**Automatic stir-fry machine with a drum wok**

**Who needs it and why**
- Canteens that serve fresh stir-fry at lunch but can't staff a wok station. One cook fills the machine, starts a recipe and takes away full pans.
- We sell through kitchen-equipment dealers. Their fitters install and repair it on site with hand tools.

**What it must do**
- Cook 4 kg a batch, one batch every 6 minutes through lunch.
- Add four fresh ingredients by itself, up to 1.5 kg each, from boxes filled beforehand.
- Meter four powders and eight liquids. One liquid is cooking oil, kept at 60 °C.
- Work with the pot at up to 250 °C.
- Serve into GN 1/2 pans, 325 x 265 x 65 mm.
- Rinse the pot in place.

**Site**
- 380 V three-phase, 12 kW for cooking. Many sites have no gas.
- Water G1/2, waste hose 40 mm. Drinking water protected to EN 1717.
- Steam, grease and splashing water all day.

**Limits**
- Width 900 mm, depth 1,100 mm with everything moving, height 2,000 mm.
- Mass up to 170 kg.
- Boxes are loaded with their rims no higher than 1,600 mm.

**Safety**
- One stop button ends heat and motion.
- An overheated pot must lose its heat even if the controller fails.
- The pot must hold its position when power drops.

**Business**
- 300 machines a year.
- Works cost under €7,000.
- We are a stainless kitchen-equipment shop. Tooling for any one piece must stay under €5,000, and skilled welders are scarce.

**Design reasoning**

**What 4 kg and 12 kW ask for**

Warming 4 kg of food by 80 K takes about 4 x 3.7 x 80 = 1,180 kJ. If 1.4 kW of the 12 kW is lost, an estimate still to be tested, that is 112 s. Six minutes a batch then leaves time for browning, serving and a rinse, provided the heat goes straight into the pot.

Gas is out. Resistance elements on a turning pot would need slip rings for 18 A a phase in a greasy place. Induction crosses an air gap, so I put a saddle coil under the pot, 5 mm clear of it at its insulating mat. The pot must then be magnetic: stainless 430, 2 mm thick, 380 mm across inside and about 384 mm deep. It is spun, which needs only a split mandrel. A ceramic food coat goes on after welding.

The pot turns at 60 rpm, and a blade fixed in it lifts the food. The whole batch held out at the wall needs 4 x 9.81 x 0.19 = 7.5 N m. A 200 W motor gives 0.64 N m, and through a 50:1 worm at 63 % that is 20 N m.

**One pot, three places to point it**

The mouth must face up for ingredients, lean back under the seasoning outlets, tip forward to serve and go further to drain. That is -20 to 150 degrees from mouth up. A ram on a crank would be cheap, but at the ends of a 170 degree sweep its lever shrinks to cos 85°, 9 % of the crank. I use a shaft-mounted 500:1 worm gear motor instead. It locks itself, and a brake backs it up, so the pot stays put without power.

I estimate 35 kg of drum and cradle plus 4 kg of food. The rated 80 N m holds 39 kg even 209 mm off the axis. The heavy parts lie on both sides of it, so the real offset should be well below that.

The pot's shoulder closes in at 14 degrees. At the serving angle of 115 degrees the axis points 25 degrees down, so the wall under the food still falls by 11 degrees. How cleanly sticky food leaves the turning pot has to be tested.

Two 6 mm arms and a folded beam carry the spindle housing. With 16 kg of pot and food at mid-depth and the drum level, the spindle's 20 mm neck sees about 157 N x 200 mm = 31 N m, or 40 MPa before any notch factor. The springs that clamp the pot pull on it with about 11 kN, which adds 35 MPa. Fatigue at the neck's sharp shoulder and keyseat, at the pot's heat, must still be worked out before release. The 6005 bearings stand 53 mm apart, and the front one takes about 820 N, which is light work against its static rating of about 6 kN. The tilt bearings are spherical plain bearings, because a welded frame never holds two housings truly in line.

The tilt is limited, so I need no slip rings. Eight cables leave through the hollow right trunnion and hang in a loop. A stop arm on the trunnion meets a polyurethane buffer 3 degrees past each end, so a failed switch can't wind them up.

**Four boxes in 900 mm**

Boxes 110 mm wide at 115 mm pitch make a row of 455 mm. Set crosswise beside the bay, they would need 52 + 476 + 455 = 983 mm. Above the powder cabinet they would pass the loading height. So the row runs front to back on top of the right-hand column, with the rims at 1,432 mm.

A tipper for each box would mean four geared motors with brakes. The cost target decides for one tipper and a sliding tray. A stepper with an 8 mm lead screw moves the tray by 460 mm: 345 mm to bring each box to the tipper, and 115 mm more so that all four stand free for loading. Tray, boxes and food weigh about 11 kg. At a friction of 0.3 that is 32 N, plus 14 N for the detent that holds a box on the gripper, against 100 N available.

A full box has 1.5 kg of food 188 mm from the tipping axis, or 2.8 N m. Box and arm add less than that again, and the motor is rated at 10 N m.

**Powders fall, liquids are pumped**

The 2,000 mm ceiling leaves room for a cabinet above the drum, so powder simply drops in. Each canister has a screw in its foot. The groove moves π/4 x (20² - 12²) x 6 = 1.2 ml a turn. With the drum leaned back, the outermost outlet falls about 154 mm from the mouth's centre, inside its 172 mm radius.

Eight peristaltic pumps serve five containers, two jars and the oil tank, and inside a pump the liquid touches only hose. Hoses climb the left side and cables climb the right.

**A body that needs few welders**

At 300 a year, press tools don't pay. Stainless 304 is laser-cut and folded, mostly 0.8 and 1 mm. The 13 mm flanges lap for spot welds, stiffen the sheets and blunt their edges, so in the body skilled TIG work is left for the sink, corners and frame. Drum, pot, boxes and oil tank still need it. Plain 2 mm sheet would need fewer folds, but about 5 m² of walls and panels would gain 40 kg, and my 150 kg estimate would pass the limit. Tubes under the floor and four 25 mm posts take the drum's load instead of the sheets.

Only canisters and lids are moulded, 1,200 of each a year. Housings, trunnions and spindle are turned, with bearing and seal seats cut in one chucking where they must agree. Motors, drivers, generator, pumps and switchgear are bought.

**Heat and water among the electrics**

The stop button drops two contactors through a safety relay. Control board, screen and fans stay live. The pot has a limiter with its own sliding thermocouple, wired in series with the heat contactor's coil, so the controller has no say in it.

The generator stands on 20 mm posts under a drip hood. Fans cool the coil, whose winding I expect near 135 °C, to be tested.

**Building and mending it**

The body is welded first. The drum is built on a bench and held in the bay while the trunnions go in from both sides, followed by bearings and tilt drive. Electrics, cabinet and box feeder come next, then the panels. In service, the cover under the coil slides off two pins after two screws, with the drum still in its bearings. Side and rear panels open the rest with a hex key.

**Check against the brief**

- 4 kg a batch: met by torque, 7.5 of 20 N m, and room: four full boxes are 4 x 2.3 = 9.2 l, and at the cooking tilt of 55 degrees the pot holds about 13 l below its lip. Six minutes a batch: to be tested.
- Four ingredients of 1.5 kg: met for load, missed for loose leaves. A box holds about 2.3 l, so they fill it before they reach that weight. Even two boxes, 4.6 l, take 1.5 kg only of what packs to 1.5 / 4.6 = 0.33 kg a litre, and loose leaves are lighter. Can canteens do with less, in one box or in two at the cost of the fourth ingredient? Four powders, eight liquids: met. Dosing accuracy: to be tested by weighing.
- 380 V, 12 kW for cooking: met. The 24 V supply and oil heater can draw up to 230 x (4.9 + 1.3) = 1.4 kW more.
- Pot at 250 °C, oil at 60 °C: to be tested. The limiter opens at 290 °C, 30 K above the 260 °C or so that a PTFE coat stands for long. Overheated, PTFE can give off harmful fumes, so the pot has a ceramic food coat rated well above 290 °C; its wear has to be tested.
- GN 1/2 pan: met for fit, on a grid of 390 x 410 mm. It holds about 4.2 l to the brim, so a loose 4 kg batch needs a second pan. At a tilt to be tested, the control is to break off the pour, turn the mouth up and wait until the cook has changed pans and confirmed it on the screen; this isn't programmed yet.
- Rinse in place: to be tested for how much of the pot the spray jet behind the sink reaches. G1/2 water and 40 mm waste: met.
- EN 1717: missed. The type CA preventer covers fluid category 3; rinse water that meets raw meat is category 5 and needs an air gap upstream. A break tank with a pump must go in, to be tested with the water authority. Its volume, its place and the pump's flow have to be worked out; the model that follows doesn't have them.
- Steam, grease and splashing all day: to be tested, with the panel seals, shaft seals and drip hood in place.
- Width: met, 781 of 900 mm over pulls and screws. Height: met, 1,740 of 2,000 mm.
- Depth: met, 39 + 879 + 160 = 1,078 of 1,100 mm from the stop button to the wall, with the tray moving. The tray passes the back by 40 mm and could crush an arm against a wall. Two folded spacers, spot-welded to the back and 160 mm long, keep 160 - 40 = 120 mm free behind it.
- Mass: to be weighed. Until the first machine is on the scales, it is rated at 150 kg, my piece-by-piece sum. Break tank and pump must still fit into the 170 - 150 = 20 kg left, and their mass must go into the rating.
- Loading height: met, 1,432 of 1,600 mm.
- Stop, independent heat cut-out and holding without power: met in the circuit and gearing, to be proved on the first machine.
- Hand-tool service: met for covers, coil and drives.
- Cost and tooling: not costed. The single tipper, folded sheet, spun pot and bought drives serve them. Before release, the works cost must be summed against €7,000 and the moulds for canister and lid priced against €5,000 each.
- Scarce welders: served by the spot-welded flanges. Whether the shop's welders can do the remaining TIG work on 300 machines a year needs a sum of the hours.

One weak spot remains. The tipper's chute clears the mouth ring with the drum mouth up but can touch it when the drum leans a few degrees, so that collision is prevented by sensors and control, not by shape. It stays open until the interlock has been tried with each sensor failed; if the two can still meet, the chute must be reshaped.

Next:

1. Before release: find room for the break tank and its pump, and add their mass to the rating.
2. Before release: try out the coat, program the pan change and find its tilt.
3. Before release: ask the buyer about leaves.
4. Before release: work out the spindle neck's fatigue, sum the works cost, price the moulds and try the tipper's interlock with each sensor failed.

design.py (build123d, millimetres) builds the pieces and their assembly, and ends with product, the parts list, where each made piece names the folder of its shop programs. Its other words: bodies: what moves as one, the first standing still; joins: how the copies of a body hold; joints: a tree, each at 0 in the pose drawn; after: joints that move first; holds_by: the pair that keeps a setting, or hand, or load; stops: copies that meet at the end of a range; couples: gears, screws, belts and cables; cables: drawn only; order: each copy with the way it comes from, and how far; show: about six seconds of the product at work; comes_out: pulls right out; bends: pressed aside as the other moves; yearly: how many are made in a year; spec: the ratings, loads, sizes and flows of such a product; drives: what moves each axis; tools: tool points with their payload; unit: two parts of one bought reducer or screw. Part 1 of 6:

FILE: design.py
"""Drum-wok stir-fry robot: 4 kg a batch, 12 kW induction, four ingredient boxes, four powder dosers, eight liquid lines."""
import math

from build123d import *


# ---------------------------------------------------------------- sheet and fixings
THIN, SHEET, STIFF, STOUT, PLATE, SLAB, BAR = 0.8, 1, 1.5, 2, 3, 6, 8  # stock thicknesses
BEND_R, PLATE_BEND_R = 1.5, 4  # inside radii
SETBACK = BEND_R + SHEET  # from an outside corner to the start of its bend
FLANGE, RELIEF = 13, 1  # folded edges lap for the spot welds, stiffen the sheets and blunt what a hand passes; the slit at each end is welded shut
EDGE_BREAK, LONG_EDGE = 0.2, 20  # brushed off both sides of the outer sheets' long cut edges; screw holes stay square
CLEAR = {3: 3.4, 4: 4.5, 5: 5.5, 6: 6.6, 8: 9}  # clearance holes, ISO 273
PITCH = {3: 0.5, 4: 0.7, 5: 0.8, 6: 1, 8: 1.25, 10: 1.5, 16: 2}
CLINCH = {4: (5.4, 7.9, 2), 5: (6.4, 8.7, 2), 6: (8.7, 11, 4)}  # self-clinching nuts: hole, body, height
LEAD_IN, SEAT_PRESS = 0.5, 0.02  # chamfer on shafts and bores; how tight bearings, seals, bushes and keys sit

# ---------------------------------------------------------------- body; its sheets share one origin, on the floor under the front left corner
WIDTH, DEPTH, HEIGHT = 775, 880, 1740
BASE_Z, FLOOR_Z, SILL_Z, TOP_Z = 105, 125, 620, 1225
BAY_LEFT, BAY_RIGHT = 52, 528
INNER_LEFT, INNER_RIGHT, BACK_Y = 2 * SHEET, WIDTH - 2 * SHEET, DEPTH - 2 * SHEET  # inside faces of the side frames and the back
COLUMN_X = BAY_RIGHT + SHEET
CHEEK_SEAM_Z, CHEEK_KNEE_Z, CHEEK_TOP_Y = 800, 828, 388
CONSOLE_KNEE_Z, CONSOLE_TOP_Y = 957, 123
SPLASH_X, SPLASH_LOW, SPLASH_HIGH = 90, 710, 777  # the cheek widens beside the pan
STORE = [(26, FLOOR_Z), (751, FLOOR_Z), (751, 568), (573, 568), (511, 454), (26, 454)]  # opening of the base
NICHE_LEFT, NICHE_RIGHT, NICHE_TOP, NICHE_DEPTH = 545, 757, 878, 130
SINK_FRONT, SINK_BACK, SINK_Z, DECK_Z, GRID_Z = 22, 440, 500, 613, 585
DECK_FALL, UPSTAND = 20, 25  # the deck drains into the sink, and its rear edge is turned up and welded to the back
WASH_Y, WASH_THREAD, WASH_H = 462, 12, 34  # the wash jet stands in the deck, under the mouth of the draining pot, its tip 28 over the sill, where EN 1717 asks 20
WALL_FOOT_Z = SINK_Z - THIN
BACK_SPLASH_Z = 890  # a finger's 25 mm outside the drum's sweep
PARTITION_Y, COLUMN_FLOOR_Z = 365, 580
LEG_XS, LEG_YS, LEG_D, LEG_WALL, TOE_D, TOE_H = (65, 710), (38, 842), 50, 1.5, 42, 24
TOE_THREAD, TOE_STEM, LEG_PLATE_T = 10, 30, 10  # M10
RAIL_W, RAIL_H, RAIL_WALL, RAIL_END, CROSS_W, CROSS_YS = 50, 20, 1.2, 4, 40, (238, 438, 602)  # tubes under the floor
RAIL_Z = FLOOR_Z - SHEET - RAIL_H
RAIL_L, CROSS_L = BACK_Y - 2 * RAIL_END, LEG_XS[1] - LEG_XS[0] - RAIL_W
DRAIN_AT, DRAIN_D, DRAIN_WALL, DRAIN_END_Z = (328, 395), 40, 1.2, 70  # for a 40 mm waste hose
GRID_W, GRID_SLOT, GRID_PITCH, GRID_COUNT = 390, (62, 8), (74, 18), (5, 20)
GRID_Y, RIB_H = (SINK_FRONT + 4, SINK_BACK - 4), 25
RIB_XS = [(BAY_LEFT + BAY_RIGHT) / 2 + GRID_PITCH[0] * (k - GRID_COUNT[0] / 2) for k in range(1, GRID_COUNT[0])]  # a rib under each web
VENT_SLOT, VENT_PITCH, FAN_SLOT = (50, 5), (60, 12), (70, 8)
# side panels: heights, screws as (y, z), middles of the pulls
PANEL_FRONT, PANEL_REAR, PANEL_FACE = 3, DEPTH - SHEET, SHEET - THIN
SEAL_W, SEAL_T, SEAL_GAP = 22, 1.5, 1  # foam tape under the covers, squeezed by a third
SIDE_FACE = PANEL_FACE - SEAL_GAP
PANEL_RIB, PANEL_RIB_L, PANEL_RIB_Y = 10, 690, 493  # angles bonded inside the panels
LOWER_RIBS, LEFT_RIBS, RIGHT_RIBS = (150, 535), (675, 880), (675, 1140)
LOWER_PANEL_Z, UPPER_PANEL_Z = (BASE_Z, 590), (625, 1190)
SCREW_YS = (28, 862)
LOWER_SCREWS = [(y, z) for y in SCREW_YS for z in (212, 570)]
LEFT_SCREWS = [(SCREW_YS[0], 650), (SCREW_YS[1], 650), (SCREW_YS[0], 802), (413, 1175), (SCREW_YS[1], 1175)]
RIGHT_SCREWS = [*LEFT_SCREWS[:2], (SCREW_YS[0], 930), (150, 1175), LEFT_SCREWS[4], *((y, z) for y in (360, 620) for z in (638, 1175))]
LOWER_PULL, UPPER_PULL, PULL_FACE, PULL_CUP, PULL_DEPTH = (447, 447), (497, 953), (122, 56), (104, 38), 12
LOWER_WINDOW, RIGHT_WINDOW = (45, 845, 140, 555), (140, 845, 650, 1160)
RIGHT_SEAL = [(45, 650), (845, 650), (845, 1160), (140, 1160), (45, 950)]
LEFT_WINDOW = [(45, 665), (845, 665), (845, 1160), (380, 1160), (45, 817)]
REAR_PANEL, REAR_WINDOW = (120, 520, 125, 505), (145, 495, 140, 480)
REAR_SCREWS = [(x, z) for x in (132, 508) for z in (150, 315, 480)]
LOUVRE, LOUVRE_PITCH, LOUVRE_COLUMNS, LOUVRE_BANKS = (100, 12, 7), (108, 18), 3, [(225, 9), (420, 6)]  # length, width, height; middle and rows of inlet and outlet; they shed what runs down the back
HOOK_AT, HOOK_D, HOOK_REACH, HOOK_RISE, HOOK_R = (BAY_RIGHT + 9, 20, 968), 8, 87, 26, 12
HOOK_THREAD, HOOK_WASHER = 16, (8.4, 24, 2)  # M8, a thin nut on each side of the wall and a large washer inside
GROMMET_HOLE = 10  # wherever a hose or a lead passes a sheet
WALL_SPACER, WALL_SPACER_XS, WALL_SPACER_Z = (160, 60, 40), (26, WIDTH - 26), 900  # length, height, width; they keep 120 for an arm between the wall and the tray at its rear end

# ---------------------------------------------------------------- A1, drum tilt
DRUM_X, TILT_Y, TILT_Z, TILT_POSE = (BAY_LEFT + BAY_RIGHT) / 2, 510, 1055, 55
TILT_RANGE, SERVE = (-20, 150), 115  # seasoning at one end, draining at the other; serving, the lip is over the pan
HALF_BAY = (BAY_RIGHT - BAY_LEFT) / 2
POST, POST_WALL, BEARING_PLATE = 25, 1.2, 160
POST_L = TILT_Z + BEARING_PLATE / 2 - FLOOR_Z
POST_XS = (BAY_LEFT - THIN - POST / 2, COLUMN_X + POST / 2)
POST_YS = (TILT_Y - (BEARING_PLATE + POST) / 2, TILT_Y + (BEARING_PLATE + POST) / 2)
PLATE_FACE = HALF_BAY + SHEET + SLAB  # this and the sizes below are counted from the drum's middle
ARM_FACE, ARM_W = 219, 100
TRUNNION_HOLE, TRUNNION_FLANGE, TRUNNION_FLANGE_T, TRUNNION_PCD, TRUNNION_PILOT, TRUNNION_BORE = 82, 80, 9, 66, 32, 24
TILT_BEARING, TILT_BALL, TILT_RACE, TILT_SEAL = (40, 62, 28), 53, 22, (50, 72, 8)  # spherical plain bearing GE40, ISO 12240-1, which takes up the welded frame's lean, and its lip seal
TILT_FLOAT, TILT_CLIP = 3, (37.5, 1.85, 1.75)  # the idle trunnion slides so far each way; a circlip locates the driven one, groove DIN 471
RACE_CLIP = (65, 2.15, 2)  # shuts each outer ring in against its housing's lip, groove DIN 472
HOUSING_NOSE, HOUSING_FLANGE, HOUSING_FLANGE_T, HOUSING_PCD, HOUSING_BODY, HOUSING_LIP, HOUSING_LIP_BORE = 10, 130, 7, 112, 78, 3, 56
HOUSING_RING, HOUSING_GROOVE = (89, 3), (4, 2.4)  # O-ring in the flange's face, squeezed 20 % on the bearing plate
SEAM = 3  # room for the weld that seals a bearing plate to its wall
PILLAR_D, PILLAR_L, PILLAR_TAP_DEPTH, PILLAR_OFFSET, DRIVE_PLATE_T = 20, 76, 16, 68, 4
TILT_PILLARS = [(PILLAR_OFFSET, PILLAR_OFFSET), (-PILLAR_OFFSET, -PILLAR_OFFSET)]
HOME_AT, HOME_REACH = (-PILLAR_OFFSET, PILLAR_OFFSET), SLAB + SHEET  # the sensor's face is flush with the bay wall
TILT_BOX = dict(centres=50, width=92, half=60, bore=25, pcd=85, screw=8, motor=62, length=200)  # worm gearbox size 050
TILT_BOX_FACE = PLATE_FACE + PILLAR_L + DRIVE_PLATE_T
TILT_KEY, TILT_KEY_DEPTH = (8, 7, 63), 4  # DIN 6885 A
STOP_ARM, STOP_HUB, STOP_GAP, STOP_PIN_D = (78, 16, 20), 40, 1, 8  # reach, width and thickness of an arm that is pinned on the trunnion, outside the gearbox
BUFFER, BUFFER_STUD, BUFFER_AT, BUFFER_BAR = (20, 15), (6, 10), 65, 18  # two buffers on a square bar, which is screwed to the gearbox's outer face
TILT_OVERRUN = 3  # the arm meets a buffer so many degrees past each end of the tilt
CABLE_WINDOW_AT, CABLE_WINDOW, BUSH_REACH = 300, (36, 22), 30  # the cables leave the trunnion here, gripped in a rubber bush

# ---------------------------------------------------------------- A2, drum; z runs along the drum from A1 to the mouth, the belly lies at -y
MOUTH_Z, MOUTH_R, RING_R, RING_H, RING_EDGE = 280, 172, 218, 28, 8
POT_T, POT_R, POT_BOTTOM_Z, POT_BOWL_R, POT_SHOULDER_Z, THROAT_R, THROAT_Z, POT_BLEND = 2, 190, -105, 120, 90, 160, 212, 25  # the shoulder rises 14 degrees, so the pot empties at SERVE
SHROUD_R, SHROUD_FRONT, SHROUD_REAR, SHROUD_LEG = 226, 180, -224, 172
BELLY_R, BELLY_ARC, BELLY_LAP = 287, 50, 150  # half the arc in degrees; the laps end so far under the axis
LUG_ANGLE, LUG_W, LUG_FOOT, LUG_LEG, LUG_HOLE = 30, 14, 16, 20, 12  # the belly slides on two pins, and two screws shut it from the tail, clear of the bay's walls
BELLY_PIN = (4, 10, 5.5, 1)  # weld pins, ISO 13918 UT
COLLAR_R, COLLAR_H, COLLAR_HOLE_R, FRONT_HOLE_R, REAR_HOLE_R = 208, 74, 198, 215, 196
CAP_R, CAP_END_R, CAP_H, CAP_FLANGE_R, CAP_PCD, CAP_EDGE = 197, 175, 78, 222, 426, 6
DRUM_FAN_Y, DRUM_FAN_T, FAN_STUD = -101, 32, (4, 40, 5.5, 1)
HOOD_W, HOOD_Y, HOOD_H = 140, (-154, -48), 26  # over the fan; it opens toward the belly, which is downhill whenever the cap faces up
SHIELD_X, SHIELD_Z, SHIELD_FOOT_Z, LEADS_X = 197, (-60, 60), -15, 203  # the cables run between this shield and the right arm
BEAM_Z, BEAM_W, BEAM_H = -135, 100, 40
SPIN_BEARING, SPIN_SEAL = (25, 47, 12), (25, 40, 7)  # 6005-2Z and its lip seal
SPINDLE_HOUSING_D, SPINDLE_FLANGE, SPINDLE_FLANGE_T, SPINDLE_PCD, SPINDLE_LIP, SPINDLE_LIP_BORE = 60, 98, 8, 82, 5, 42
SEAL_CAP_T, SEAL_CAP_SPIGOT = 10, 3
FRONT_BEARING_Z, REAR_BEARING_Z, SPINDLE_SHOULDER = -142, -195, 30
HUB_BORE, HUB_D, HUB_FLANGE, HUB_FLANGE_T, HUB_TOP_Z = 20, 48, 60, 6, -80
HUB_FOOT_Z = POT_BOTTOM_Z - POT_T - HUB_FLANGE_T
DOUBLER_D, DOUBLER_T = 2 * (POT_R - POT_BOWL_R), 5  # covers the flat of the bottom: the full pot's 20 N m bends the sheet at its rim by 17 MPa
NUT_THREAD, SPINDLE_TOP_Z = 16, -44
NUT_FLATS, NUT_RIM, NUT_HEX_Z, NUT_H, NUT_TAP_DEPTH = 24, 5, (8, 20), 30, 20
DISC_SPRING, DISC_COUNT = (16.3, 34, 2, 0.2), 2  # bore, outside, thickness, cone as fitted (0.85 when free): with the nut's flange home they clamp the pot with 11 kN, and 9 kN hot; it needs 3.8
STIRRER_W, STIRRER_GAP, STIRRER_BEND, STIRRER_ANGLE = 20, 2, 93, 32  # a blade on edge, close to the wall, that lifts the food and lets it fall
STIRRER_HEEL, STIRRER_KNEE_Z, STIRRER_TIP, STIRRER_WEB = 52, 60, (170, 130), (105, -73)  # the web deepens toward the collar: a whole batch bends the weld by 26 MPa
STIRRER_COLLAR_D, STIRRER_COLLAR_H = HUB_D, 22
HUB_RING, RING_POCKET = (36, 2), 1.6  # an O-ring under the collar and one under the nut keep the sauce from spindle and springs, squeezed 20 %
STIRRER_PIN_X, STIRRER_PIN, STIRRER_PIN_DEPTH = -15.5, (4, 16), 9  # clocks the stirrer on the hub
SPIN_PILLARS = [(88, 0), (-88, 0)]
SPIN_BOX = dict(centres=40, width=78, half=50, bore=18, pcd=75, screw=6, motor=60, length=110)  # worm gearbox size 040
SPIN_BOX_FACE = BEAM_Z - PLATE - PILLAR_L - DRIVE_PLATE_T
SPIN_KEY, HUB_KEY, SPIN_KEY_DEPTH = (6, 6, 50), (6, 6, 22), 3.5  # DIN 6885 A
COIL_GAP, COIL_MAT, COIL_Z, COIL_EAR_Y, COIL_EAR_T, COIL_SCREW_X, COIL_SCREW_ZS = 8, 3, (-70, 110), -102, 3, 208, (30, 90)
COIL_BRACKET_Z, COIL_BRACKET_LEG = (15, 105), 28
COWL_R, COWL_FACET, COWL_X, COWL_Z, COWL_HOLE = 226, 26, (190, 218), (-35, 110), 16  # two fans blow through it straight at the winding, and it leads their air along it
FLAG, FLAG_ANGLE = (50, 26, 9.5), 150  # 2.5 from the 4 mm home sensor, where the shroud is 12 away; it is seen from mouth up to the seasoning end, so the signal tells which way home lies
PYROMETER_Z, PROBE_Z, WINDING_T = 60, 22, 11  # both stand in the hottest band of the pot

# ---------------------------------------------------------------- A3, box row
BOX_COUNT, BOX_PITCH, BOX_W, STATION_Y = 4, 115, 110, 512
BOX_YS = [STATION_Y - BOX_PITCH * k for k in range(BOX_COUNT)][::-1]
INDEX_RANGE = (-BOX_PITCH, BOX_PITCH * (BOX_COUNT - 1))  # at the near end all four boxes are off the gripper, to be loaded
INDEX_TRAVEL = INDEX_RANGE[1] - INDEX_RANGE[0]
BOX_X, BOX_Z, BOX_H, BOX_FOOT_L, BOX_RIM_L, BOX_FOOT_W, BOX_EAR, BOX_EAR_W, BOX_RIB_H = 602, 1286, 146, 154, 164, 98, 10, 96, 75
BOX_TAPER = math.degrees(math.atan((BOX_W - BOX_FOOT_W) / 2 / BOX_H))
BOX_PLATE_Z, BOX_KEY = (13.5, 139), 14  # the plate's foot overhangs the tray's left lip; turned round, it lands on the ramp and the box won't seat
HANGER_STEP, HANGER_LEG, HANGER_L, HANGER_PLAY = 7, 12, 96, 1
HANGER_NOTCH, HANGER_LEAD = 4.5, (10, 5)  # for the detent
TRAY_X, TRAY_Z, TRAY_END_Z, TRAY_LIP_Z, TRAY_GRIP, TRAY_END_GAP = (600, 773), 1280, 1322, 1298, 12, 5
TRAY_Y = (BOX_YS[0] - BOX_W / 2 - TRAY_END_GAP - STIFF, BOX_YS[-1] + BOX_W / 2 + TRAY_END_GAP + STIFF)
COMB_XS, COMB_L, COMB_TOOTH, COMB_TIP, COMB_TOOTH_H = (630, 725), 463, 15, 1.5, 28  # wedges that catch a box 7 mm beside its bay
RAMP_X, RAMP_ANGLE, RAMP_TOP_Z, RAMP_L = (738, 754.5), 65, 1316, 455  # slides each box against the tray's left lip, even when dry
TRAY_BAND, TRAY_CHEEK = 13, 10  # height of the band across the tray's front; how far its cheeks reach back
TRAY_TAB_T, TRAY_SHIM = PLATE, STOUT  # the shim is picked to set the row to the gripper
GUIDE_X, CARRIAGE_Y, CARRIAGE, GUIDE, GUIDE_PITCH, GUIDE_HOLES, CARRIAGE_HOLES = 668, 340, (32, 59, 16), (15, 10), 40, 13, 25  # miniature rail 15
GUIDE_L, GUIDE_Y = INDEX_TRAVEL + CARRIAGE[1], CARRIAGE_Y + sum(INDEX_RANGE) / 2
BED_X, BED_Z, BED_TOP_Z, BUMPER = (645, 732), TOP_Z + PLATE, 1274, (8, 4)
BED_Y = (GUIDE_Y - GUIDE_L / 2 - BUMPER[1] - PLATE, GUIDE_Y + GUIDE_L / 2 + BUMPER[1] + PLATE)
LEAD_X, LEAD_Z, LEAD, LEAD_L, STEPPER, STEPPER_HOLES, STEPPER_BOSS, LEAD_NUT_PCD = 708, 1253, 8, 500, (42, 48), 31, 22, 16  # NEMA 17 with Tr8 x 8
BLOCK_Z = BED_Z + CARRIAGE[2]
BLOCK_X, BLOCK_L, BLOCK_H, BLOCK_FLOOR = (-18, 54), 40, 20, 8.5
BLOCK_ARM, BLOCK_ARM_H, SLOT_PLAY = 96, 10, 2  # the arm leaves through the cover's right wall, away from the bay, so the top is shut
TRAY_SCREWS = [(y, BLOCK_ARM_H / 2) for y in (-12, 12)]
COVER_X, COVER_REAR, COVER_Z, COVER_FOOT = (606, 759), 800, 1277, 14
COVER_NOSE, NOSE_GAP = [(135, TOP_Z), (135, 1243), (110, 1265), (110, COVER_Z)], 6  # what gets under the cover runs out beneath the nose
COVER_SCREWS = [(x, y) for x in (COVER_X[0] - 8, COVER_X[1] + 8) for y in (200, 740)]
GLIDE_XS, GLIDE = (617, 754), (16, 640)  # they carry the tray and dam the top; the right one overhangs the arm's slot as a drip edge
GLIDE_T, GLIDE_FOAM = 2, 0.8  # PET hardly swells in the wet, and its foam backing lets it grow on the steel
GUARD_Y = 129
GUARD_EDGE = [(BAY_RIGHT - STIFF, TOP_Z), (565, TOP_Z), (565, 1335), (454, 1335), (439, 1305), (BAY_RIGHT - STIFF, 1266)]
GUARD_CROWN = 62
GUARD_SIDE = [(GUARD_Y + STIFF, 1190), (250, 1190), (250, 1275), (GUARD_Y + STIFF, 1275)]
GUARD_SCREWS = [(160, 1213), (220, 1213)]
CHUTE_X, CHUTE = (450, 525), [(GUARD_Y + STIFF, 1318), (185, 1318, 90), (250, 1398)]

# ---------------------------------------------------------------- A4, box tipper; its pieces are drawn about the axis
TIP_X, TIP_Z, TIP_ANGLE = 496, 1392, 140
TIP_HOUSING_Y, TIP_BRACKET_Y, TIP_HOUSING_D, TIP_POCKET, TIP_POCKET_DEPTH = 580, 641, 72, 34, 28
TIP_BRACKET = [(BAY_RIGHT, 1430), (330, 1430), (475, 1345), (BAY_RIGHT, 1345)]
TIP_BUSH, TIP_BUSH_FLANGE = (20, 23, 16.5), (30, 1.5)
TIP_MOTOR = dict(d=56, gear=62, can=92, shaft=12, reach=32, boss=32, pcd=44)
TIP_SHAFT_Y, TIP_COLLAR, TIP_PIN_Y, TIP_PIN_D = (520, 638), 30, 566, 6
MOTOR_PIN_Y, MOTOR_PIN = 626, (5, 28)  # a spring pin through collar and motor shaft, without play: 1.7 kN a side at the peak of 20 N m; the housing keeps it in
TIP_HUB_D, TIP_HUB_Y = 28, (468, 578.3)
TIP_ARM_W, GRIPPER, GRIPPER_Z = 84, (5, 110, 70), 1375
GRIPPER_LEAD, GRIPPER_EDGE, GRIPPER_BEVEL = (14, 6), 0.6, 12  # its ends catch a hanger that is 7 mm off in height and 3 mm across
GRIPPER_X = BOX_X - THIN - HANGER_PLAY - GRIPPER[0]
TIP_ARM_TOP, TIP_ARM_TONGUE = 24, 18
TIP_ARM = [(-20, TIP_ARM_TOP), (-20, -18), (26, -62), (94, -62), (94, TIP_ARM_TOP)]
DETENT_W, DETENT_R, DETENT_V, DETENT_TOP_Z, DETENT_SCREW_Z = 11, 3.2, 8, 1373, 1365  # a leaf of 4 N/mm in the lower hanger's notch: it centres the box and holds it with 14 N
DETENT_X, DETENT_FREE = GRIPPER_X - 0.2 - DETENT_W / 2, 5  # close by the gripper, it stays on the hanger's lip when the box is tipped; its nose is bent so many degrees further than it sits
TIP_CHUTE_W, TIP_CHUTE = 116, [(-38, 35), (-20, TIP_ARM_TOP), (102, TIP_ARM_TOP)]  # leads what pours early over the pot's mouth
TIP_CHUTE_RIM = [(102, 60), (45, 60), (25, 42), (-30, 42)]  # low where the door swings over it

# ---------------------------------------------------------------- powder cabinet
CABINET_Y, CABINET_Z, CABINET_W, CABINET_CORNER = 595, 1430, 565, (488, 618)
CABINET_LAP, ROOF_LIP, VALANCE_X, VALANCE_Z, CORBEL = 10, 10, (82, 440), 1407, (80, 1366)
CABINET_FLOOR_Z, ROOF_Z = CABINET_Z + STIFF, HEIGHT - THIN
CABINET_BACK, CABINET_WINDOW, CABINET_FAN = (15, 550, 1440, 1730), (40, 525, 1460, 1710), (290, 1650)
CABINET_SCREWS = [(x, z) for x in (27, 538) for z in (1475, 1695)]
DOOR_Z, DOOR_T, DOOR_PIVOT, DOOR_PIN, DOOR_GAP = (CABINET_FLOOR_Z + 5, 1728), 18, (476, 604), 5, 2
DOOR_X = (3, CABINET_CORNER[0] - DOOR_GAP)  # open, it lets the last canister pass
DOOR_SWING, STAY_R, STAY_TAIL, STAY_TAB, DOOR_STOP_Z = 100, (85, 120), 7, 11.5, ROOF_Z - SLAB
WINDOW, WINDOW_R, PANE_LAP = (24, 428, 1488, 1674), 20, 10
PANE_TAPE = 1  # elastic tape on the lap lets the acrylic grow on the steel
PANE_Y = CABINET_Y + STIFF + PANE_TAPE
HANDLE_X, HANDLE_Z, HANDLE_SPAN, HANDLE_D, HANDLE_REACH, HANDLE_R = 38, 1581, 130, 10, 34, 12
CATCH_X, CATCH, STRIKE_H = 50, (30, 15, 14), 14
DOSER_XS = [138 + 93 * k for k in range(4)]
SHELF_X, SHELF_Y, SHELF_Z, DOSER_WALL_Y, DOSER_WALL_Z = (90, 470), 650, 1486, 797, 1545
SHELF_TAB, DOSER_WINDOW = 22, (44, 85)  # the shelf is screwed on by two tabs, and comes out to reach the hoses
SHELF_SCREWS = [(SHELF_X[0] + SHELF_TAB / 2, SHELF_Z + SHELF_TAB / 2), (SHELF_X[1] - SHELF_TAB / 2, SHELF_Z + SHELF_TAB / 2)]
CANISTER_GUIDE, CANISTER_GUIDE_H = [(16.6, 50), (16.6, -42), (21, -56)], 8
CANISTER_Y, CANISTER_WALL, AUGER_Z, SHELF_SLOT = 710, 2, 1503, (100, 10)
CANISTER = [(0, 32, 106), (32, 33.5, 107.5), (90, 80, 110), (205, 84.5, 114.5)]  # height, width, depth
CANISTER_R, CANISTER_FILLET, LID_H, LID_PLAY = 8, 0.8, 10, 0.7
BARREL_D, BARREL_BORE, BARREL_L, BARREL_END, BARREL_INLET, OUTLET_D, OUTLET_Y, DROP_HOLE = 25, 20.5, 160, 3, (90, 16), 14, 628, 30
BARREL_REAR_Y, BARREL_GROOVE = 775.5, (24.4, 2.4)
DOCK_L, DOCK_D, DOCK_MOUTH, DOCK_SPIGOT, DOCK_BORE = 33, 30, (32, 12), 28, 25.4
DOCK_RING, DOCK_RING_Y, DOCK_GROOVE = (24, 2), 769, (28, 2.6)  # an O-ring snaps into the barrel's groove and holds the canister with about 10 N
AUGER_D, AUGER_ROOT, AUGER_PITCH, AUGER_FLIGHT, AUGER_TURNS, AUGER_L, AUGER_SHANK, AUGER_GAP = 20, 12, 10, 4, 11, 143, 17, 37
AUGER_BLADE, AUGER_RIDGE, DOG_POINT = (4, 13), 0.4, 60  # the blade on its tail and the dog's two pins are pointed, so they push each other aside as they meet
DOG_D, DOG_Z, DOG_PCD, DOG_PIN, DOG_PIN_DEPTH, DOG_SET_Z = 22, (7, 22), 14, (4, 21.5), 8, 14
AUGER_JOURNAL, AUGER_JOURNAL_L, AUGER_CLIP_D, AUGER_CLIP_W = 8, 8, 6, 0.8  # runs in the barrel's end, and an E-clip takes its thrust; groove DIN 6799
DOSER_MOTOR = dict(d=37, gear=26.5, can=34.5, length=57, offset=7, shaft=6, flat=5.5, reach=21, ring=31)
DOSER_SCREWS = [(side * DOSER_MOTOR["ring"] / 2 * math.cos(math.radians(30)), DOSER_MOTOR["offset"] + DOSER_MOTOR["ring"] / 4) for side in (-1, 1)]
HOSE_D, HOSE_YS = 6, [660 + 9 * k for k in range(8)]
NOZZLE_BLOCK, NOZZLE_SLOT, NOZZLE_THREAD, NOZZLE_H = (30, 90, 10), (24, 78), 6, 14
NOZZLES = [(DRUM_X + 6 * (-1) ** k, y) for k, y in enumerate(HOSE_YS)]
CHASE_X, CHASE = 544, (537, 551, 792, 870)  # cables climb the right post
HOSE_X, HOSE_CHASE, HOSE_CLIP_ZS = 44, (37, 50, 652, 731), (760, 1100)  # hoses climb the left cheek and post, where nothing is live

# ---------------------------------------------------------------- liquids
CONTAINER_XS, CONTAINER_Y, CONTAINER_FOOT, CONTAINER_RIM, CONTAINER_H = [78 + 100 * k for k in range(5)], 238, (76, 150), (88, 164), 195
FILTER_D, FILTER_H, CONTAINER_WALL = 32, 38, 2
JARS = [((600, 58), 80, 185), ((699, 62), 98, 205)]  # place, diameter, height
JAR_HOSE_Z, JAR_HOSE_Y = 860, 285
PUMP_XS, PUMP_Z, PUMP_HOLES, PUMP_PORT, PUMP_MOTOR, PUMP_HEAD = [*CONTAINER_XS, 590, 650, 710], 420, 46, 14, (36, 62), (56, 32)
DELIVERY_Z = 474
TANK_AT, TANK, TANK_DRY, TANK_SKIRT = (650, 8, FLOOR_Z), (176, 350, 257), 70, 10  # middle of its front foot; width, depth, height
TANK_CONTROLS, TANK_CONTROL_Z = [(-52, 19), (-8, 19), (36, 19), (68, 12)], 212  # x and thread
TANK_HANDLE_Z, TANK_HANDLE_HOLES, TANK_KNOB_Y, TANK_PORT_Y, HEATER_AT, HEATER_THREAD = 130, (64, 18), 60, 220, (-40, 28), 18
TANK_PLATE, TANK_PLATE_Z, TANK_PLATE_HOLES = (96, 14), 166, 82
DIP_Z, COUPLING_L = 45, 30  # the dip tube ends over the heater, which so stays in oil
HEATER_L, HEATER_SEAL = 230, (18.2, 24, 1.5)
TANK_ROOF_Z, TANK_FACE = TANK[2] - 7, -SEAL_GAP - SHEET  # the mains terminals lie under a welded roof, behind the sealed front
TANK_WINDOW = [(-64, 9), (64, 9), (64, 190), (79, 190), (79, 230), (-79, 230), (-79, 190), (-64, 190)]  # a straight socket reaches the heater's nut and the earth nut
TANK_SCREWS, TANK_LAP = [(12, 45), (12, 165)], 20  # y and z; the front laps over the sides and is screwed through them
CORD_BUSH_HOLE = (12, 10.8)  # diameter and flats
TANK_LEAD = (40, 120)  # y and z of its lead
PAN_AT, PAN, PAN_FOOT, PAN_H = (DRUM_X, 245), (325, 265), (280, 220), 65  # GN 1/2-65
PAN_STOP, PAN_STOP_H = [(-144, 50), (-144, 113), (144, 113), (144, 50)], 15  # sets the pan under the lip and the ring's drip edge
TAP_AT, TAP_THREAD, HOSE_OUT = (34, 560), 21, -26  # G1/2
WATER_AT, GLAND_AT = (112, 820), (640, 800)  # through the floor at the rear
PREVENTER_H, PREVENTER_VENT, VALVE_TAIL = 90, 28, 14  # the backflow preventer stands ahead of jet and gun
WEEP_D, WEEPS = 12, [(WATER_AT[0], WATER_AT[1] + PREVENTER_VENT), (130, 480)]  # under its vent and under the hoses

# ---------------------------------------------------------------- console and electrics
BUTTON_Z, POWER_X, KNOB_X, RESET_X, STOP_X, BUTTON_THREAD, STOP_THREAD = 928, 570, 630, 679, 735, 19, 22
SCREEN, SCREEN_BODY, SCREEN_GLASS, SCREEN_HOLES = (164, 250, 6), (138, 226, 28), (136, 217), (152, 200)
SENSOR_D, PAN_SENSOR = 8, (PAN_AT[1], 635)  # M8 x 1 barrels
FAN, FAN_T, FAN_HOLES, COLUMN_FAN = 92, 25, 82.5, (680, 1080)
GEAR_X, GEAR_PLATE = COLUMN_X + POST, (180, 820, 652, 950)
GEAR_FACE, GEAR_WINDOW = GEAR_X + STOUT, (130, 70)  # air passes behind board and supply
GEAR_STUDS = [(y, z) for y in POST_YS for z in (668, 934)]
STUD, STUD_FLANGE = (5, 12), (6.5, 1)  # weld studs, ISO 13918 PT
FRAME_EARTH, DRUM_EARTH = (POST_YS[1], 560), (-20, 90)  # y and z of their studs
TANK_EARTH, TANK_FRONT_EARTH = (40, 70), (20, 90)  # x and z
SUPPLY_AT, SUPPLY, SUPPLY_HOLES = (700, 740), (240, 115, 41), (150, 50)
DRIVER_YS, DRIVER_Z, DRIVER, DRIVER_HOLES = (225, 305, 385, 470), 738, (72, 118, 34), 108
DIN_AT, DIN_L, DIN_HOLES = (615, 872), 400, 350
FUSE_BLOCK_Y, LIMITER_Y, RELAY_Y, CONTACTOR_YS, SMALL_BREAKER_YS, BREAKER_Y, EARTH_TERMINAL_Y, MODULE_H = 458, 497, 525, (562, 608), (648, 668), 720, 776, 85
HOLDER_AT, HOLDER_Z, HOLDER_W, HOLDER_HOLE = (DRUM_X + CABLE_WINDOW_AT, 710), 1140, 50, 32  # the drum's cables hang in a loop from here
LOOP_DROP = 120  # the loop's straight leg under the holder: its slack keeps the 7 mm cables on bends of 3.5 diameters or more over the whole tilt
DRUM_CABLES = {"coil in": (7, (-4.4, 3.6)), "coil out": (7, (-4.4, -3.6)), "spin motor": (7, (2.8, 0)), "earth": (4, (2.2, 6.2)), "pyrometer": (3.5, (1.4, -5.6)), "fan": (3.5, (5.4, -5.2)),
               "thermostat": (3.5, (-2.2, -8.8)), "probe": (3, (6.2, 4.8))}  # diameter, place in the trunnion
BOARD_AT, BOARD, BOARD_T, BOARD_HOLES, STANDOFF_H = (300, 868), (190, 110), 1.6, [(x, y) for x in (-90, -30, 30, 90) for y in (-50, 50)], 8
OUTPUT_XS, INPUT_XS, PLUG_Y, PLUG_H = [10.5 * (k - 7.5) for k in range(16)], [14 * (k - 5.5) for k in range(12)], 38, 9  # the board's plugs
LOAD_INLET = (-82, 5)  # the board's plug for the contactor, through which pumps, dosers and valve are fed
GENERATOR_AT, GENERATOR, GENERATOR_HOLES = (320, 690), (300, 360, 160), (318, 300)
PLINTH_H, GENERATOR_TAP = 20, 8  # it stands clear of a wet floor
DRIP_HOOD, DRIP_SKIRTS = [(184, 185), (-220, 168), (-220, 30)], (150, 50)  # roof and apron, left and right wall: the leads enter on the dry right, and 600 W of warm air leave there and below
DRIP_SCREWS = [(y, 146) for y in (-140, 140)]
OUTLET_VENT_Z = 420  # the column's air comes in here

X, Y, Z = Vector(1, 0, 0), Vector(0, 1, 0), Vector(0, 0, 1)
UP = (Align.CENTER, Align.CENTER, Align.MIN)
DOWN = (Align.CENTER, Align.CENTER, Align.MAX)
CUT = Mode.SUBTRACT


# ================================================================ sketch tools
def side(x):
    """Sketch plane (y, z) that looks to the right."""
    return Plane.YZ.offset(x)


def front(y):
    """Sketch plane (x, z) that looks to the front."""
    return Plane.XZ.offset(-y)


def level(z):
    return Plane.XY.offset(z)


def grid(across, along):
    return [(u * across / 2, v * along / 2) for u in (-1, 1) for v in (-1, 1)]


def ring(diameter, count=4, start=45):
    return [(diameter / 2 * math.cos(a), diameter / 2 * math.sin(a)) for a in (math.radians(start + 360 * k / count) for k in range(count))]


def about(middle, points):
    return [(middle[0] + u, middle[1] + v) for u, v in points]


class Span(BaseSketchObject):
    """A rectangle given by its edges."""

    def __init__(self, u0, u1, v0, v1, radius=0, mode=Mode.ADD):
        with BuildSketch() as shape:
            with Locations(((u0 + u1) / 2, (v0 + v1) / 2)):
                RectangleRounded(u1 - u0, v1 - v0, radius) if radius else Rectangle(u1 - u0, v1 - v0)
        super().__init__(shape.sketch, mode=mode)


class Outline(BaseSketchObject):
    """A polygon, where its corners say."""

    def __init__(self, corners, mode=Mode.ADD):
        with BuildSketch() as shape:
            Polygon(*corners, align=None)
        super().__init__(shape.sketch, mode=mode)


class Holes(BaseSketchObject):
    """Round holes of one size."""

    def __init__(self, diameter, middles, mode=CUT):
        with BuildSketch() as shape:
            with Locations(*middles):
                Circle(diameter / 2)
        super().__init__(shape.sketch, mode=mode)


class Vents(BaseSketchObject):
    """A field of slots, too narrow for a finger."""

    def __init__(self, middle, across, high, slot=VENT_SLOT, pitch=VENT_PITCH):
        with BuildSketch() as shape:
            with Locations(middle):
                with GridLocations(*pitch, across, high):
                    SlotOverall(*slot)
        super().__init__(shape.sketch, mode=CUT)


def bent_line(corners, thick, radius, offset=0):
    """Lines and arcs along a bent sheet, offset from the face that the corners (u, v[, inside radius]) follow."""
    points = [Vector(*corner[:2]) for corner in corners]
    ways = [(b - a).normalized() for a, b in zip(points, points[1:])]
    at, edges = points[0] + Z.cross(ways[0]) * offset, []
    for corner, point, before, after in zip(corners[1:], points[1:], ways, ways[1:]):
        turn = math.atan2(before.cross(after).Z, before.dot(after))
        reach = ((corner[2] if len(corner) > 2 else radius) + (thick if turn > 0 else 0)) * math.tan(abs(turn) / 2)
        start, end = point - before * reach + Z.cross(before) * offset, point + after * reach + Z.cross(after) * offset
        edges += [Edge.make_line(at, start), Edge.make_tangent_arc(start, before, end)]
        at = end
    return edges + [Edge.make_line(at, points[-1] + Z.cross(ways[-1]) * offset)]


def folded(corners, thick=SHEET, radius=BEND_R):
    """Section of a bent or spun sheet. The corners follow one face, and the metal lies to their left."""
    near, far = bent_line(corners, thick, radius), bent_line(corners, thick, radius, thick)
    section = Face(Wire([*near, Edge.make_line(near[-1] @ 1, far[-1] @ 1), *far[::-1], Edge.make_line(far[0] @ 0, near[0] @ 0)]))
    return section if section.normal_at().Z > 0 else -section


def flange(face, start, end, way, thick=SHEET, inset=0, trim=0, width=FLANGE):
    """Folds a flange on the sheet being built. Face: the sketch plane of the side that stays outside the bend; the sheet lies left of start to end, and the flange
    stands along the plane's normal (way 1) or against it (-1). Inset sinks it under a sheet that it carries; trim shortens it at both ends."""
    start, end = face.from_local_coords(start), face.from_local_coords(end)
    along, length = (end - start).normalized(), (end - start).length - 2 * trim
    section = Plane((start + end) / 2, face.z_dir.cross(along), along * way)
    radius = max(BEND_R, thick)
    root = inset + radius + thick + RELIEF
    extrude(section * Face(Wire.make_polygon([(-thick, 0), (root, 0), (root, thick), (-thick, thick)])), length / 2 + RELIEF, both=True, mode=CUT)
    extrude(section * folded([(inset, width), (inset, 0), (root, 0)], thick, radius), length / 2, both=True)


def break_edges(sheet, thick, size, longer=LONG_EDGE):
    """Chamfers the long cut edges of the sheet being built; a size of 0 leaves them as they come off the machine."""
    if size:
        cuts = {face for face in sheet.faces() if 2 * face.area < thick * sum(edge.length for edge in face.edges())}
        long = lambda faces: [edge for face in faces for edge in face.edges().filter_by(GeomType.LINE) if edge.length > longer]
        on_skin = set(long(face for face in sheet.faces() if face not in cuts))
        chamfer([edge for edge in long(face for face in sheet.faces() if face in cuts) if edge in on_skin], size)


def chamfered(profile):
    """Corners (radius, z) of a turned profile that is given as (diameter, z[, chamfer])."""
    points, corners = [Vector(p[0] / 2, p[1]) for p in profile], []
    for k, (given, point) in enumerate(zip(profile, points)):
        beside = (points[k - 1], points[(k + 1) % len(points)]) if len(given) > 2 else ()
        corners += [point + (other - point).normalized() * given[2] for other in beside] or [point]
    return [(round(p.X, 4), round(p.Y, 4)) for p in corners]


def turned(profile):
    """Half section of a turned piece, to revolve about z."""
    return Plane.XZ * Face(Wire.make_polygon([(*corner, 0) for corner in chamfered(profile)]))


def seat(point, normal, across=None):
    """Where a screw or a unit bears: its z points along the normal."""
    return Location(Plane(origin=point, z_dir=normal, x_dir=across))


# ================================================================ body
CHEEK_EDGE = [(SHEET, CHEEK_KNEE_Z + SHEET), (CHEEK_TOP_Y, TOP_Z)]
CONSOLE_EDGE = [(SHEET, CONSOLE_KNEE_Z + 2 * SHEET), (CONSOLE_TOP_Y, TOP_Z)]
CHEEK_TOP = [(CABINET_Y, TOP_Z), (CHEEK_TOP_Y, TOP_Z), (0, CHEEK_KNEE_Z)]
COLUMN_FRONT = [((SHEET, CONSOLE_KNEE_Z - 2), (SHEET, NICHE_TOP)), ((SHEET, NICHE_TOP), (SHEET, SILL_Z))]
WALL_REAR_Z, FLANGE_TRIM = DECK_Z + DECK_FALL, 5
CONSOLE_SLOPE = Plane(((COLUMN_X + INNER_RIGHT) / 2, CONSOLE_TOP_Y / 2, (CONSOLE_KNEE_Z + TOP_Z) / 2), X, (0, CONSOLE_KNEE_Z - TOP_Z, CONSOLE_TOP_Y))
DECK = Plane((DRUM_X, SINK_BACK, DECK_Z), X, (0, -DECK_FALL, BACK_Y - SINK_BACK))
WASH = DECK.location * Pos(0, WASH_Y - SINK_BACK)
WALL_FOOT = [(BACK_Y, DECK_Z + DECK_FALL - THIN), (SINK_BACK + THIN, DECK_Z - THIN), (SINK_BACK + THIN, WALL_FOOT_Z), (SHEET, WALL_FOOT_Z)]
JAR_HOSE_XS = (PUMP_XS[5], PUMP_XS[7])
FEEDER_LEADS, SMALL_GLAND = [(LEAD_X, 788), (GUIDE_X, 150)], 12  # M12 glands in the column's top
TIP_LEAD = (832, TIP_Z)  # hole in the right post
TANK_SOCKET = (664, 520)  # in the partition, over the tank


def box_tube(width, height, wall, length):
    with BuildPart() as tube:
        with BuildSketch():
            RectangleRounded(width, height, 2 * wall)
            RectangleRounded(width - 2 * wall, height - 2 * wall, wall, mode=CUT)
        extrude(amount=length)
    return tube.part


def round_tube(diameter, wall, length):
    with BuildPart() as tube:
        with BuildSketch():
            Circle(diameter / 2)
            Circle(diameter / 2 - wall, mode=CUT)
        extrude(amount=length)
    return tube.part


def make_floor_rail():
    return box_tube(RAIL_W, RAIL_H, RAIL_WALL, RAIL_L)


def make_cross_rail():
    return box_tube(CROSS_W, RAIL_H, RAIL_WALL, CROSS_L)


def make_leg():
    return round_tube(LEG_D, LEG_WALL, RAIL_Z - TOE_H - LEG_PLATE_T)


def make_leg_plate():  # closes the leg and takes the toe's stem
    with BuildPart() as plate:
        with BuildSketch():
            Circle(LEG_D / 2)
            Circle(TOE_THREAD / 2, mode=CUT)
        extrude(amount=LEG_PLATE_T)
    return plate.part


def make_drain_pipe():
    return round_tube(DRAIN_D, DRAIN_WALL, WALL_FOOT_Z - DRAIN_END_Z)


def make_post():
    return box_tube(POST, POST, POST_WALL, POST_L)


def make_floor(edge_break=EDGE_BREAK):
    with BuildPart() as floor:
        extrude(side(INNER_LEFT + SETBACK) * folded([(BACK_Y, BASE_Z), (BACK_Y, FLOOR_Z), (SHEET, FLOOR_Z), (SHEET, BASE_Z)]), INNER_RIGHT - INNER_LEFT - 2 * SETBACK)
        extrude(front(BACK_Y - SETBACK) * folded([(INNER_RIGHT, BASE_Z), (INNER_RIGHT, FLOOR_Z), (INNER_LEFT, FLOOR_Z), (INNER_LEFT, BASE_Z)]), BACK_Y - SHEET - 2 * SETBACK)
        with BuildSketch(level(FLOOR_Z)):
            Holes(DRAIN_D + 0.4, [DRAIN_AT], Mode.ADD)
            Holes(25.2, [GLAND_AT], Mode.ADD)  # M25 gland
            Holes(TAP_THREAD + 0.3, [WATER_AT], Mode.ADD)
            Holes(WEEP_D, WEEPS, Mode.ADD)
            Holes(CLINCH[4][0], about(GENERATOR_AT, grid(*GENERATOR_HOLES)), Mode.ADD)
        extrude(amount=-SHEET, mode=CUT)
        break_edges(floor, SHEET, edge_break)
    return floor.part


def make_front(edge_break=EDGE_BREAK):
    with BuildPart() as sheet:
        with BuildSketch(front(SHEET)):
            Span(0, WIDTH, BASE_Z, SILL_Z)
            Outline([(0, SILL_Z), (SPLASH_X, SILL_Z), (SPLASH_X, SPLASH_LOW), (BAY_LEFT, SPLASH_HIGH), (BAY_LEFT, CHEEK_SEAM_Z), (0, CHEEK_SEAM_Z)])
            Span(BAY_RIGHT, NICHE_LEFT, SILL_Z, NICHE_TOP)
            Span(NICHE_RIGHT, WIDTH, SILL_Z, NICHE_TOP)
            Outline(STORE, CUT)
            Holes(TAP_THREAD + 0.3, [TAP_AT])
        extrude(amount=SHEET)
        store = [STORE[0], *STORE[:0:-1]]
        for edge in zip(store, store[1:]):
            flange(front(0), *edge, -1, trim=FLANGE)
        for edge in (((SPLASH_X, SILL_Z), (SPLASH_X, SPLASH_LOW)), ((SPLASH_X, SPLASH_LOW), (BAY_LEFT, SPLASH_HIGH)),
                     ((NICHE_LEFT, SILL_Z), (NICHE_LEFT, NICHE_TOP)), ((NICHE_RIGHT, NICHE_TOP), (NICHE_RIGHT, SILL_Z))):
            flange(front(0), *edge, -1, trim=FLANGE_TRIM)
        break_edges(sheet, SHEET, edge_break)
    return sheet.part


def make_back(edge_break=EDGE_BREAK):
    with BuildPart() as sheet:
        with BuildSketch(front(BACK_Y + SHEET)):
            Span(SHEET, WIDTH - SHEET, BASE_Z, TOP_Z)
            Span(SHEET, CABINET_W - SHEET, TOP_Z, ROOF_Z)
            Span(BAY_LEFT, BAY_RIGHT, BACK_SPLASH_Z, CABINET_Z, mode=CUT)
            Span(*REAR_WINDOW, 10, CUT)
            Span(*CABINET_WINDOW, 10, CUT)
            Holes(CLINCH[4][0], REAR_SCREWS + CABINET_SCREWS)
            Holes(CLEAR[5], about(COLUMN_FAN, grid(FAN_HOLES, FAN_HOLES)))
            Vents(COLUMN_FAN, 1, 7, FAN_SLOT)
            Vents((COLUMN_FAN[0], OUTLET_VENT_Z), 2, 10)
        extrude(amount=SHEET)
        flange(front(BACK_Y + SHEET), (BAY_RIGHT, BACK_SPLASH_Z), (BAY_LEFT, BACK_SPLASH_Z), 1, trim=FLANGE_TRIM)
        break_edges(sheet, SHEET, edge_break)
    return sheet.part


def make_wall_spacer(edge_break=EDGE_BREAK):
    """A bow that stands on the back, from y = 0 to the wall."""
    length, height, width = WALL_SPACER
    half, crown = height / 2, length - STIFF
    with BuildPart() as spacer:
        extrude(side(-width / 2) * folded([(0, half + FLANGE), (0, half), (crown, half), (crown, -half), (0, -half), (0, -half - FLANGE)], STIFF), width)
        break_edges(spacer, STIFF, edge_break)
    return spacer.part


def make_left_frame(edge_break=EDGE_BREAK):
    with BuildPart() as frame:
        with BuildSketch(side(SHEET)):
            Outline([(SHEET, BASE_Z), *CHEEK_EDGE, (BACK_Y, TOP_Z), (BACK_Y, BASE_Z)])
            Span(*LOWER_WINDOW, 10, CUT)
            Outline(LEFT_WINDOW, CUT)
            Holes(CLINCH[4][0], LOWER_SCREWS + LEFT_SCREWS)
        extrude(amount=SHEET)
        for edge in (((BACK_Y, FLOOR_Z), (BACK_Y, TOP_Z)), ((SHEET, CHEEK_KNEE_Z - 2), (SHEET, FLOOR_Z))):
            flange(side(SHEET), *edge, 1, trim=FLANGE_TRIM)
        for edge in zip(CHEEK_TOP, CHEEK_TOP[1:]):
            flange(side(SHEET), *edge, 1, inset=SHEET, trim=2 * FLANGE_TRIM)
        break_edges(frame, SHEET, edge_break)
    return frame.part

def make_right_frame(edge_break=EDGE_BREAK):
    with BuildPart() as frame:
        with BuildSketch(side(INNER_RIGHT)):
            Outline([(SHEET, BASE_Z), *CONSOLE_EDGE, (BACK_Y, TOP_Z), (BACK_Y, BASE_Z)])
            Span(*LOWER_WINDOW, 10, CUT)
            Span(*RIGHT_WINDOW, 10, CUT)
            Holes(CLINCH[4][0], LOWER_SCREWS + RIGHT_SCREWS)
        extrude(amount=SHEET)
        for edge in (((BACK_Y, FLOOR_Z), (BACK_Y, TOP_Z - 2)), *COLUMN_FRONT, ((SHEET, COLUMN_FLOOR_Z), (SHEET, FLOOR_Z))):
            flange(side(WIDTH - SHEET), *edge, -1, trim=FLANGE_TRIM)
        top = [(BACK_Y, TOP_Z), *((y, TOP_Z) for _, y in COVER_SCREWS[1::-1]), (CONSOLE_TOP_Y, TOP_Z), (0, CONSOLE_KNEE_Z)]  # broken at the feeder's nuts
        for edge in zip(top, top[1:]):
            flange(side(WIDTH - SHEET), *edge, -1, inset=SHEET, trim=2 * FLANGE_TRIM)
        break_edges(frame, SHEET, edge_break)
    return frame.part


def make_left_wall():
    with BuildPart() as wall:
        with BuildSketch(side(BAY_LEFT - THIN)):
            Outline([*WALL_FOOT, *CHEEK_EDGE, (BACK_Y, TOP_Z)])
            Span(CABINET_Y + SHEET, BACK_Y, TOP_Z, CABINET_Z)
            Holes(TRUNNION_HOLE + 2 * SEAM, [(TILT_Y, TILT_Z)])
        extrude(amount=THIN)
        for edge in (((BACK_Y, WALL_REAR_Z), (BACK_Y, CABINET_Z)), ((SHEET, CHEEK_KNEE_Z - 2), (SHEET, COLUMN_FLOOR_Z))):
            flange(side(BAY_LEFT), *edge, -1, THIN, trim=FLANGE_TRIM)
        for edge in zip(CHEEK_TOP, CHEEK_TOP[1:]):
            flange(side(BAY_LEFT), *edge, -1, THIN, inset=SHEET, trim=2 * FLANGE_TRIM)
    return wall.part


def make_right_wall():
    with BuildPart() as wall:
        with BuildSketch(side(BAY_RIGHT)):
            Outline([*WALL_FOOT, *CONSOLE_EDGE, (BACK_Y, TOP_Z)])
            Span(CABINET_CORNER[1], BACK_Y, TOP_Z, CABINET_Z)
            Holes(TRUNNION_HOLE + 2 * SEAM, [(TILT_Y, TILT_Z)])
            Holes(SENSOR_D + 0.4, [PAN_SENSOR])
            Holes(SENSOR_D + 2 * SEAM, about((TILT_Y, TILT_Z), [HOME_AT]))
            Holes(CLINCH[4][0], GUARD_SCREWS)
            Holes(GROMMET_HOLE, [TIP_LEAD])
            Holes(CLEAR[HOOK_D], [HOOK_AT[1:]])
        extrude(amount=SHEET)
        for edge in (((BACK_Y, WALL_REAR_Z), (BACK_Y, TOP_Z)), ((BACK_Y, TOP_Z), (BACK_Y, CABINET_Z)), *COLUMN_FRONT):
            flange(side(BAY_RIGHT), *edge, 1, trim=FLANGE_TRIM)
        flange(side(BAY_RIGHT), (CABINET_CORNER[1], TOP_Z), (CONSOLE_TOP_Y, TOP_Z), 1, inset=SHEET, trim=2 * FLANGE_TRIM)
        flange(side(BAY_RIGHT), (CONSOLE_TOP_Y, TOP_Z), (0, CONSOLE_KNEE_Z), 1, inset=SHEET, trim=3 * FLANGE)  # short of the hook's washer
    return wall.part


def make_cheek_cap(edge_break=EDGE_BREAK):
    with BuildPart() as cap:
        extrude(side(INNER_LEFT) * folded([(CABINET_Y + SHEET, TOP_Z), (CHEEK_TOP_Y, TOP_Z), (0, CHEEK_KNEE_Z), (0, CHEEK_SEAM_Z)]), BAY_LEFT - THIN - INNER_LEFT)
        break_edges(cap, SHEET, edge_break)
    return cap.part


def make_console(edge_break=EDGE_BREAK):
    with BuildPart() as console:
        extrude(side(COLUMN_X) * folded([(BACK_Y, TOP_Z), (CONSOLE_TOP_Y, TOP_Z), (0, CONSOLE_KNEE_Z), (0, NICHE_TOP)]), INNER_RIGHT - COLUMN_X)
        with BuildSketch(CONSOLE_SLOPE):
            Rectangle(SCREEN_BODY[0] + 1, SCREEN_BODY[1] + 1)
            Holes(CLEAR[4], grid(*SCREEN_HOLES), Mode.ADD)
        extrude(amount=-SHEET, mode=CUT)
        with BuildSketch(front(0)):
            Holes(BUTTON_THREAD + 0.2, [(x, BUTTON_Z) for x in (POWER_X, KNOB_X, RESET_X)], Mode.ADD)
            Holes(STOP_THREAD + 0.3, [(STOP_X, BUTTON_Z)], Mode.ADD)  # IEC 60947, 22 mm
        extrude(amount=-SHEET, mode=CUT)
        with BuildSketch(level(TOP_Z)):
            Span(*CHASE, 5)
            Holes(SMALL_GLAND + 0.2, FEEDER_LEADS, Mode.ADD)
            Holes(CLINCH[4][0], COVER_SCREWS, Mode.ADD)
            Holes(CLEAR[4], GUIDE_SCREWS, Mode.ADD)  # for the screws' tips, under the welded bed
        extrude(amount=-SHEET, mode=CUT)
        break_edges(console, SHEET, edge_break)
    return console.part


def make_niche():
    with BuildPart() as niche:
        extrude(side(COLUMN_X) * folded([(SHEET, SILL_Z - THIN), (NICHE_DEPTH, SILL_Z - THIN), (NICHE_DEPTH, NICHE_TOP + THIN), (SHEET, NICHE_TOP + THIN)], THIN), INNER_RIGHT - COLUMN_X)
        with BuildSketch(front(NICHE_DEPTH)):
            Holes(GROMMET_HOLE, [(at[0], JAR_HOSE_Z) for at, _, _ in JARS], Mode.ADD)
        extrude(amount=SHEET, mode=CUT)
    return niche.part


def make_sink():
    rear, high = BACK_Y - THIN, DECK_Z + DECK_FALL
    with BuildPart() as sink:
        section = [(rear, high + UPSTAND), (rear, high), (SINK_BACK, DECK_Z), (SINK_BACK, SINK_Z), (SINK_FRONT, SINK_Z), (SINK_FRONT, SILL_Z), (SHEET, SILL_Z)]
        extrude(side(BAY_LEFT) * folded(section, THIN), BAY_RIGHT - BAY_LEFT)
        with BuildSketch(level(SINK_Z)):
            Holes(DRAIN_D - 2 * DRAIN_WALL, [DRAIN_AT], Mode.ADD)
        extrude(amount=-SHEET, mode=CUT)
        with Locations(WASH):
            Cylinder(WASH_THREAD / 2 + 0.1, 2 * SHEET, mode=CUT)
    return sink.part


def make_grid(edge_break=EDGE_BREAK):
    near, far = GRID_Y
    with BuildPart() as plate:
        extrude(side(DRUM_X - GRID_W / 2) * folded([(far, SINK_Z), (far, GRID_Z), (near, GRID_Z), (near, SINK_Z)], THIN), GRID_W)
        with BuildSketch(level(GRID_Z)):
            with Locations((DRUM_X, (near + far) / 2)):
                with GridLocations(*GRID_PITCH, *GRID_COUNT):
                    SlotOverall(*GRID_SLOT)
        extrude(amount=-SHEET, mode=CUT)
        break_edges(plate, THIN, edge_break)
    return plate.part


def make_grid_rib():
    with BuildPart() as rib:
        with BuildSketch(side(-SHEET / 2)) as outline:
            Span(GRID_Y[0] + THIN, GRID_Y[1] - THIN, GRID_Z - THIN - RIB_H, GRID_Z - THIN)
            chamfer(outline.vertices(), 2)
        extrude(amount=SHEET)
    return rib.part


def make_pan_stop():
    with BuildPart() as stop:
        extrude(folded(PAN_STOP, THIN), PAN_STOP_H)
    return stop.part


def make_partition():  # carries the pumps
    with BuildPart() as wall:
        with BuildSketch(front(PARTITION_Y + THIN)):
            Span(INNER_LEFT, INNER_RIGHT, FLOOR_Z, WALL_FOOT_Z)
            Span(COLUMN_X, INNER_RIGHT, WALL_FOOT_Z, COLUMN_FLOOR_Z)
            Holes(PUMP_MOTOR[0] + 1, [(x, PUMP_Z) for x in PUMP_XS])
            Holes(CLEAR[4], [(x + way * PUMP_HOLES / 2, PUMP_Z) for x in PUMP_XS for way in (-1, 1)])
            Holes(GROMMET_HOLE, [(x, DELIVERY_Z) for x in PUMP_XS])
            Holes(BUTTON_THREAD + 0.2, [TANK_SOCKET])
            with Locations(*[(x, z + PANEL_RIB / 2) for x in (0, WIDTH) for z in LOWER_RIBS]):  # for the panels' ribs
                Rectangle(2 * PANEL_RIB + 3, PANEL_RIB + 3, mode=CUT)
        extrude(amount=THIN)
        drain = DRAIN_AT[0]
        for edge in (((INNER_LEFT, FLOOR_Z), (drain, FLOOR_Z)), ((drain, FLOOR_Z), (INNER_RIGHT, FLOOR_Z)), ((BAY_RIGHT, WALL_FOOT_Z), (drain, WALL_FOOT_Z)), ((drain, WALL_FOOT_Z), (BAY_LEFT, WALL_FOOT_Z))):
            flange(front(PARTITION_Y), *edge, -1, THIN, trim=DRAIN_D / 2)
        flange(front(PARTITION_Y + THIN), (INNER_RIGHT, COLUMN_FLOOR_Z), (COLUMN_X, COLUMN_FLOOR_Z), 1, THIN, trim=FLANGE_TRIM)
    return wall.part


def make_column_floor():
    with BuildPart() as plate:
        with BuildSketch(level(COLUMN_FLOOR_Z)):
            Span(COLUMN_X, INNER_RIGHT, SHEET, PARTITION_Y + THIN)
            Holes(GROMMET_HOLE, [(x, JAR_HOSE_Y) for x in JAR_HOSE_XS])
        extrude(amount=THIN)
        rim = [(COLUMN_X, PARTITION_Y), (COLUMN_X, SHEET), (INNER_RIGHT, SHEET), (INNER_RIGHT, PARTITION_Y)]
        for edge in zip(rim, rim[1:]):
            flange(level(COLUMN_FLOOR_Z), *edge, 1, THIN, trim=FLANGE + 2)
    return plate.part


def side_panel(edge, screws, pull, edge_break):
    """A side panel, on x = 0."""
    with BuildPart() as panel:
        with BuildSketch(side(0)):
            Outline(edge)
            Holes(CLEAR[4], screws)
            with Locations(pull):
                Rectangle(PULL_CUP[0] + 0.4, PULL_CUP[1] + 0.4, mode=CUT)
        extrude(amount=THIN)
        break_edges(panel, THIN, edge_break)
    return panel.part


def upper_edge(knee_z, top_y):
    low, high = UPPER_PANEL_Z
    return [(PANEL_FRONT, low), (PANEL_FRONT, knee_z), (PANEL_FRONT + top_y * (high - knee_z) / (TOP_Z - knee_z), high), (PANEL_REAR, high), (PANEL_REAR, low)]
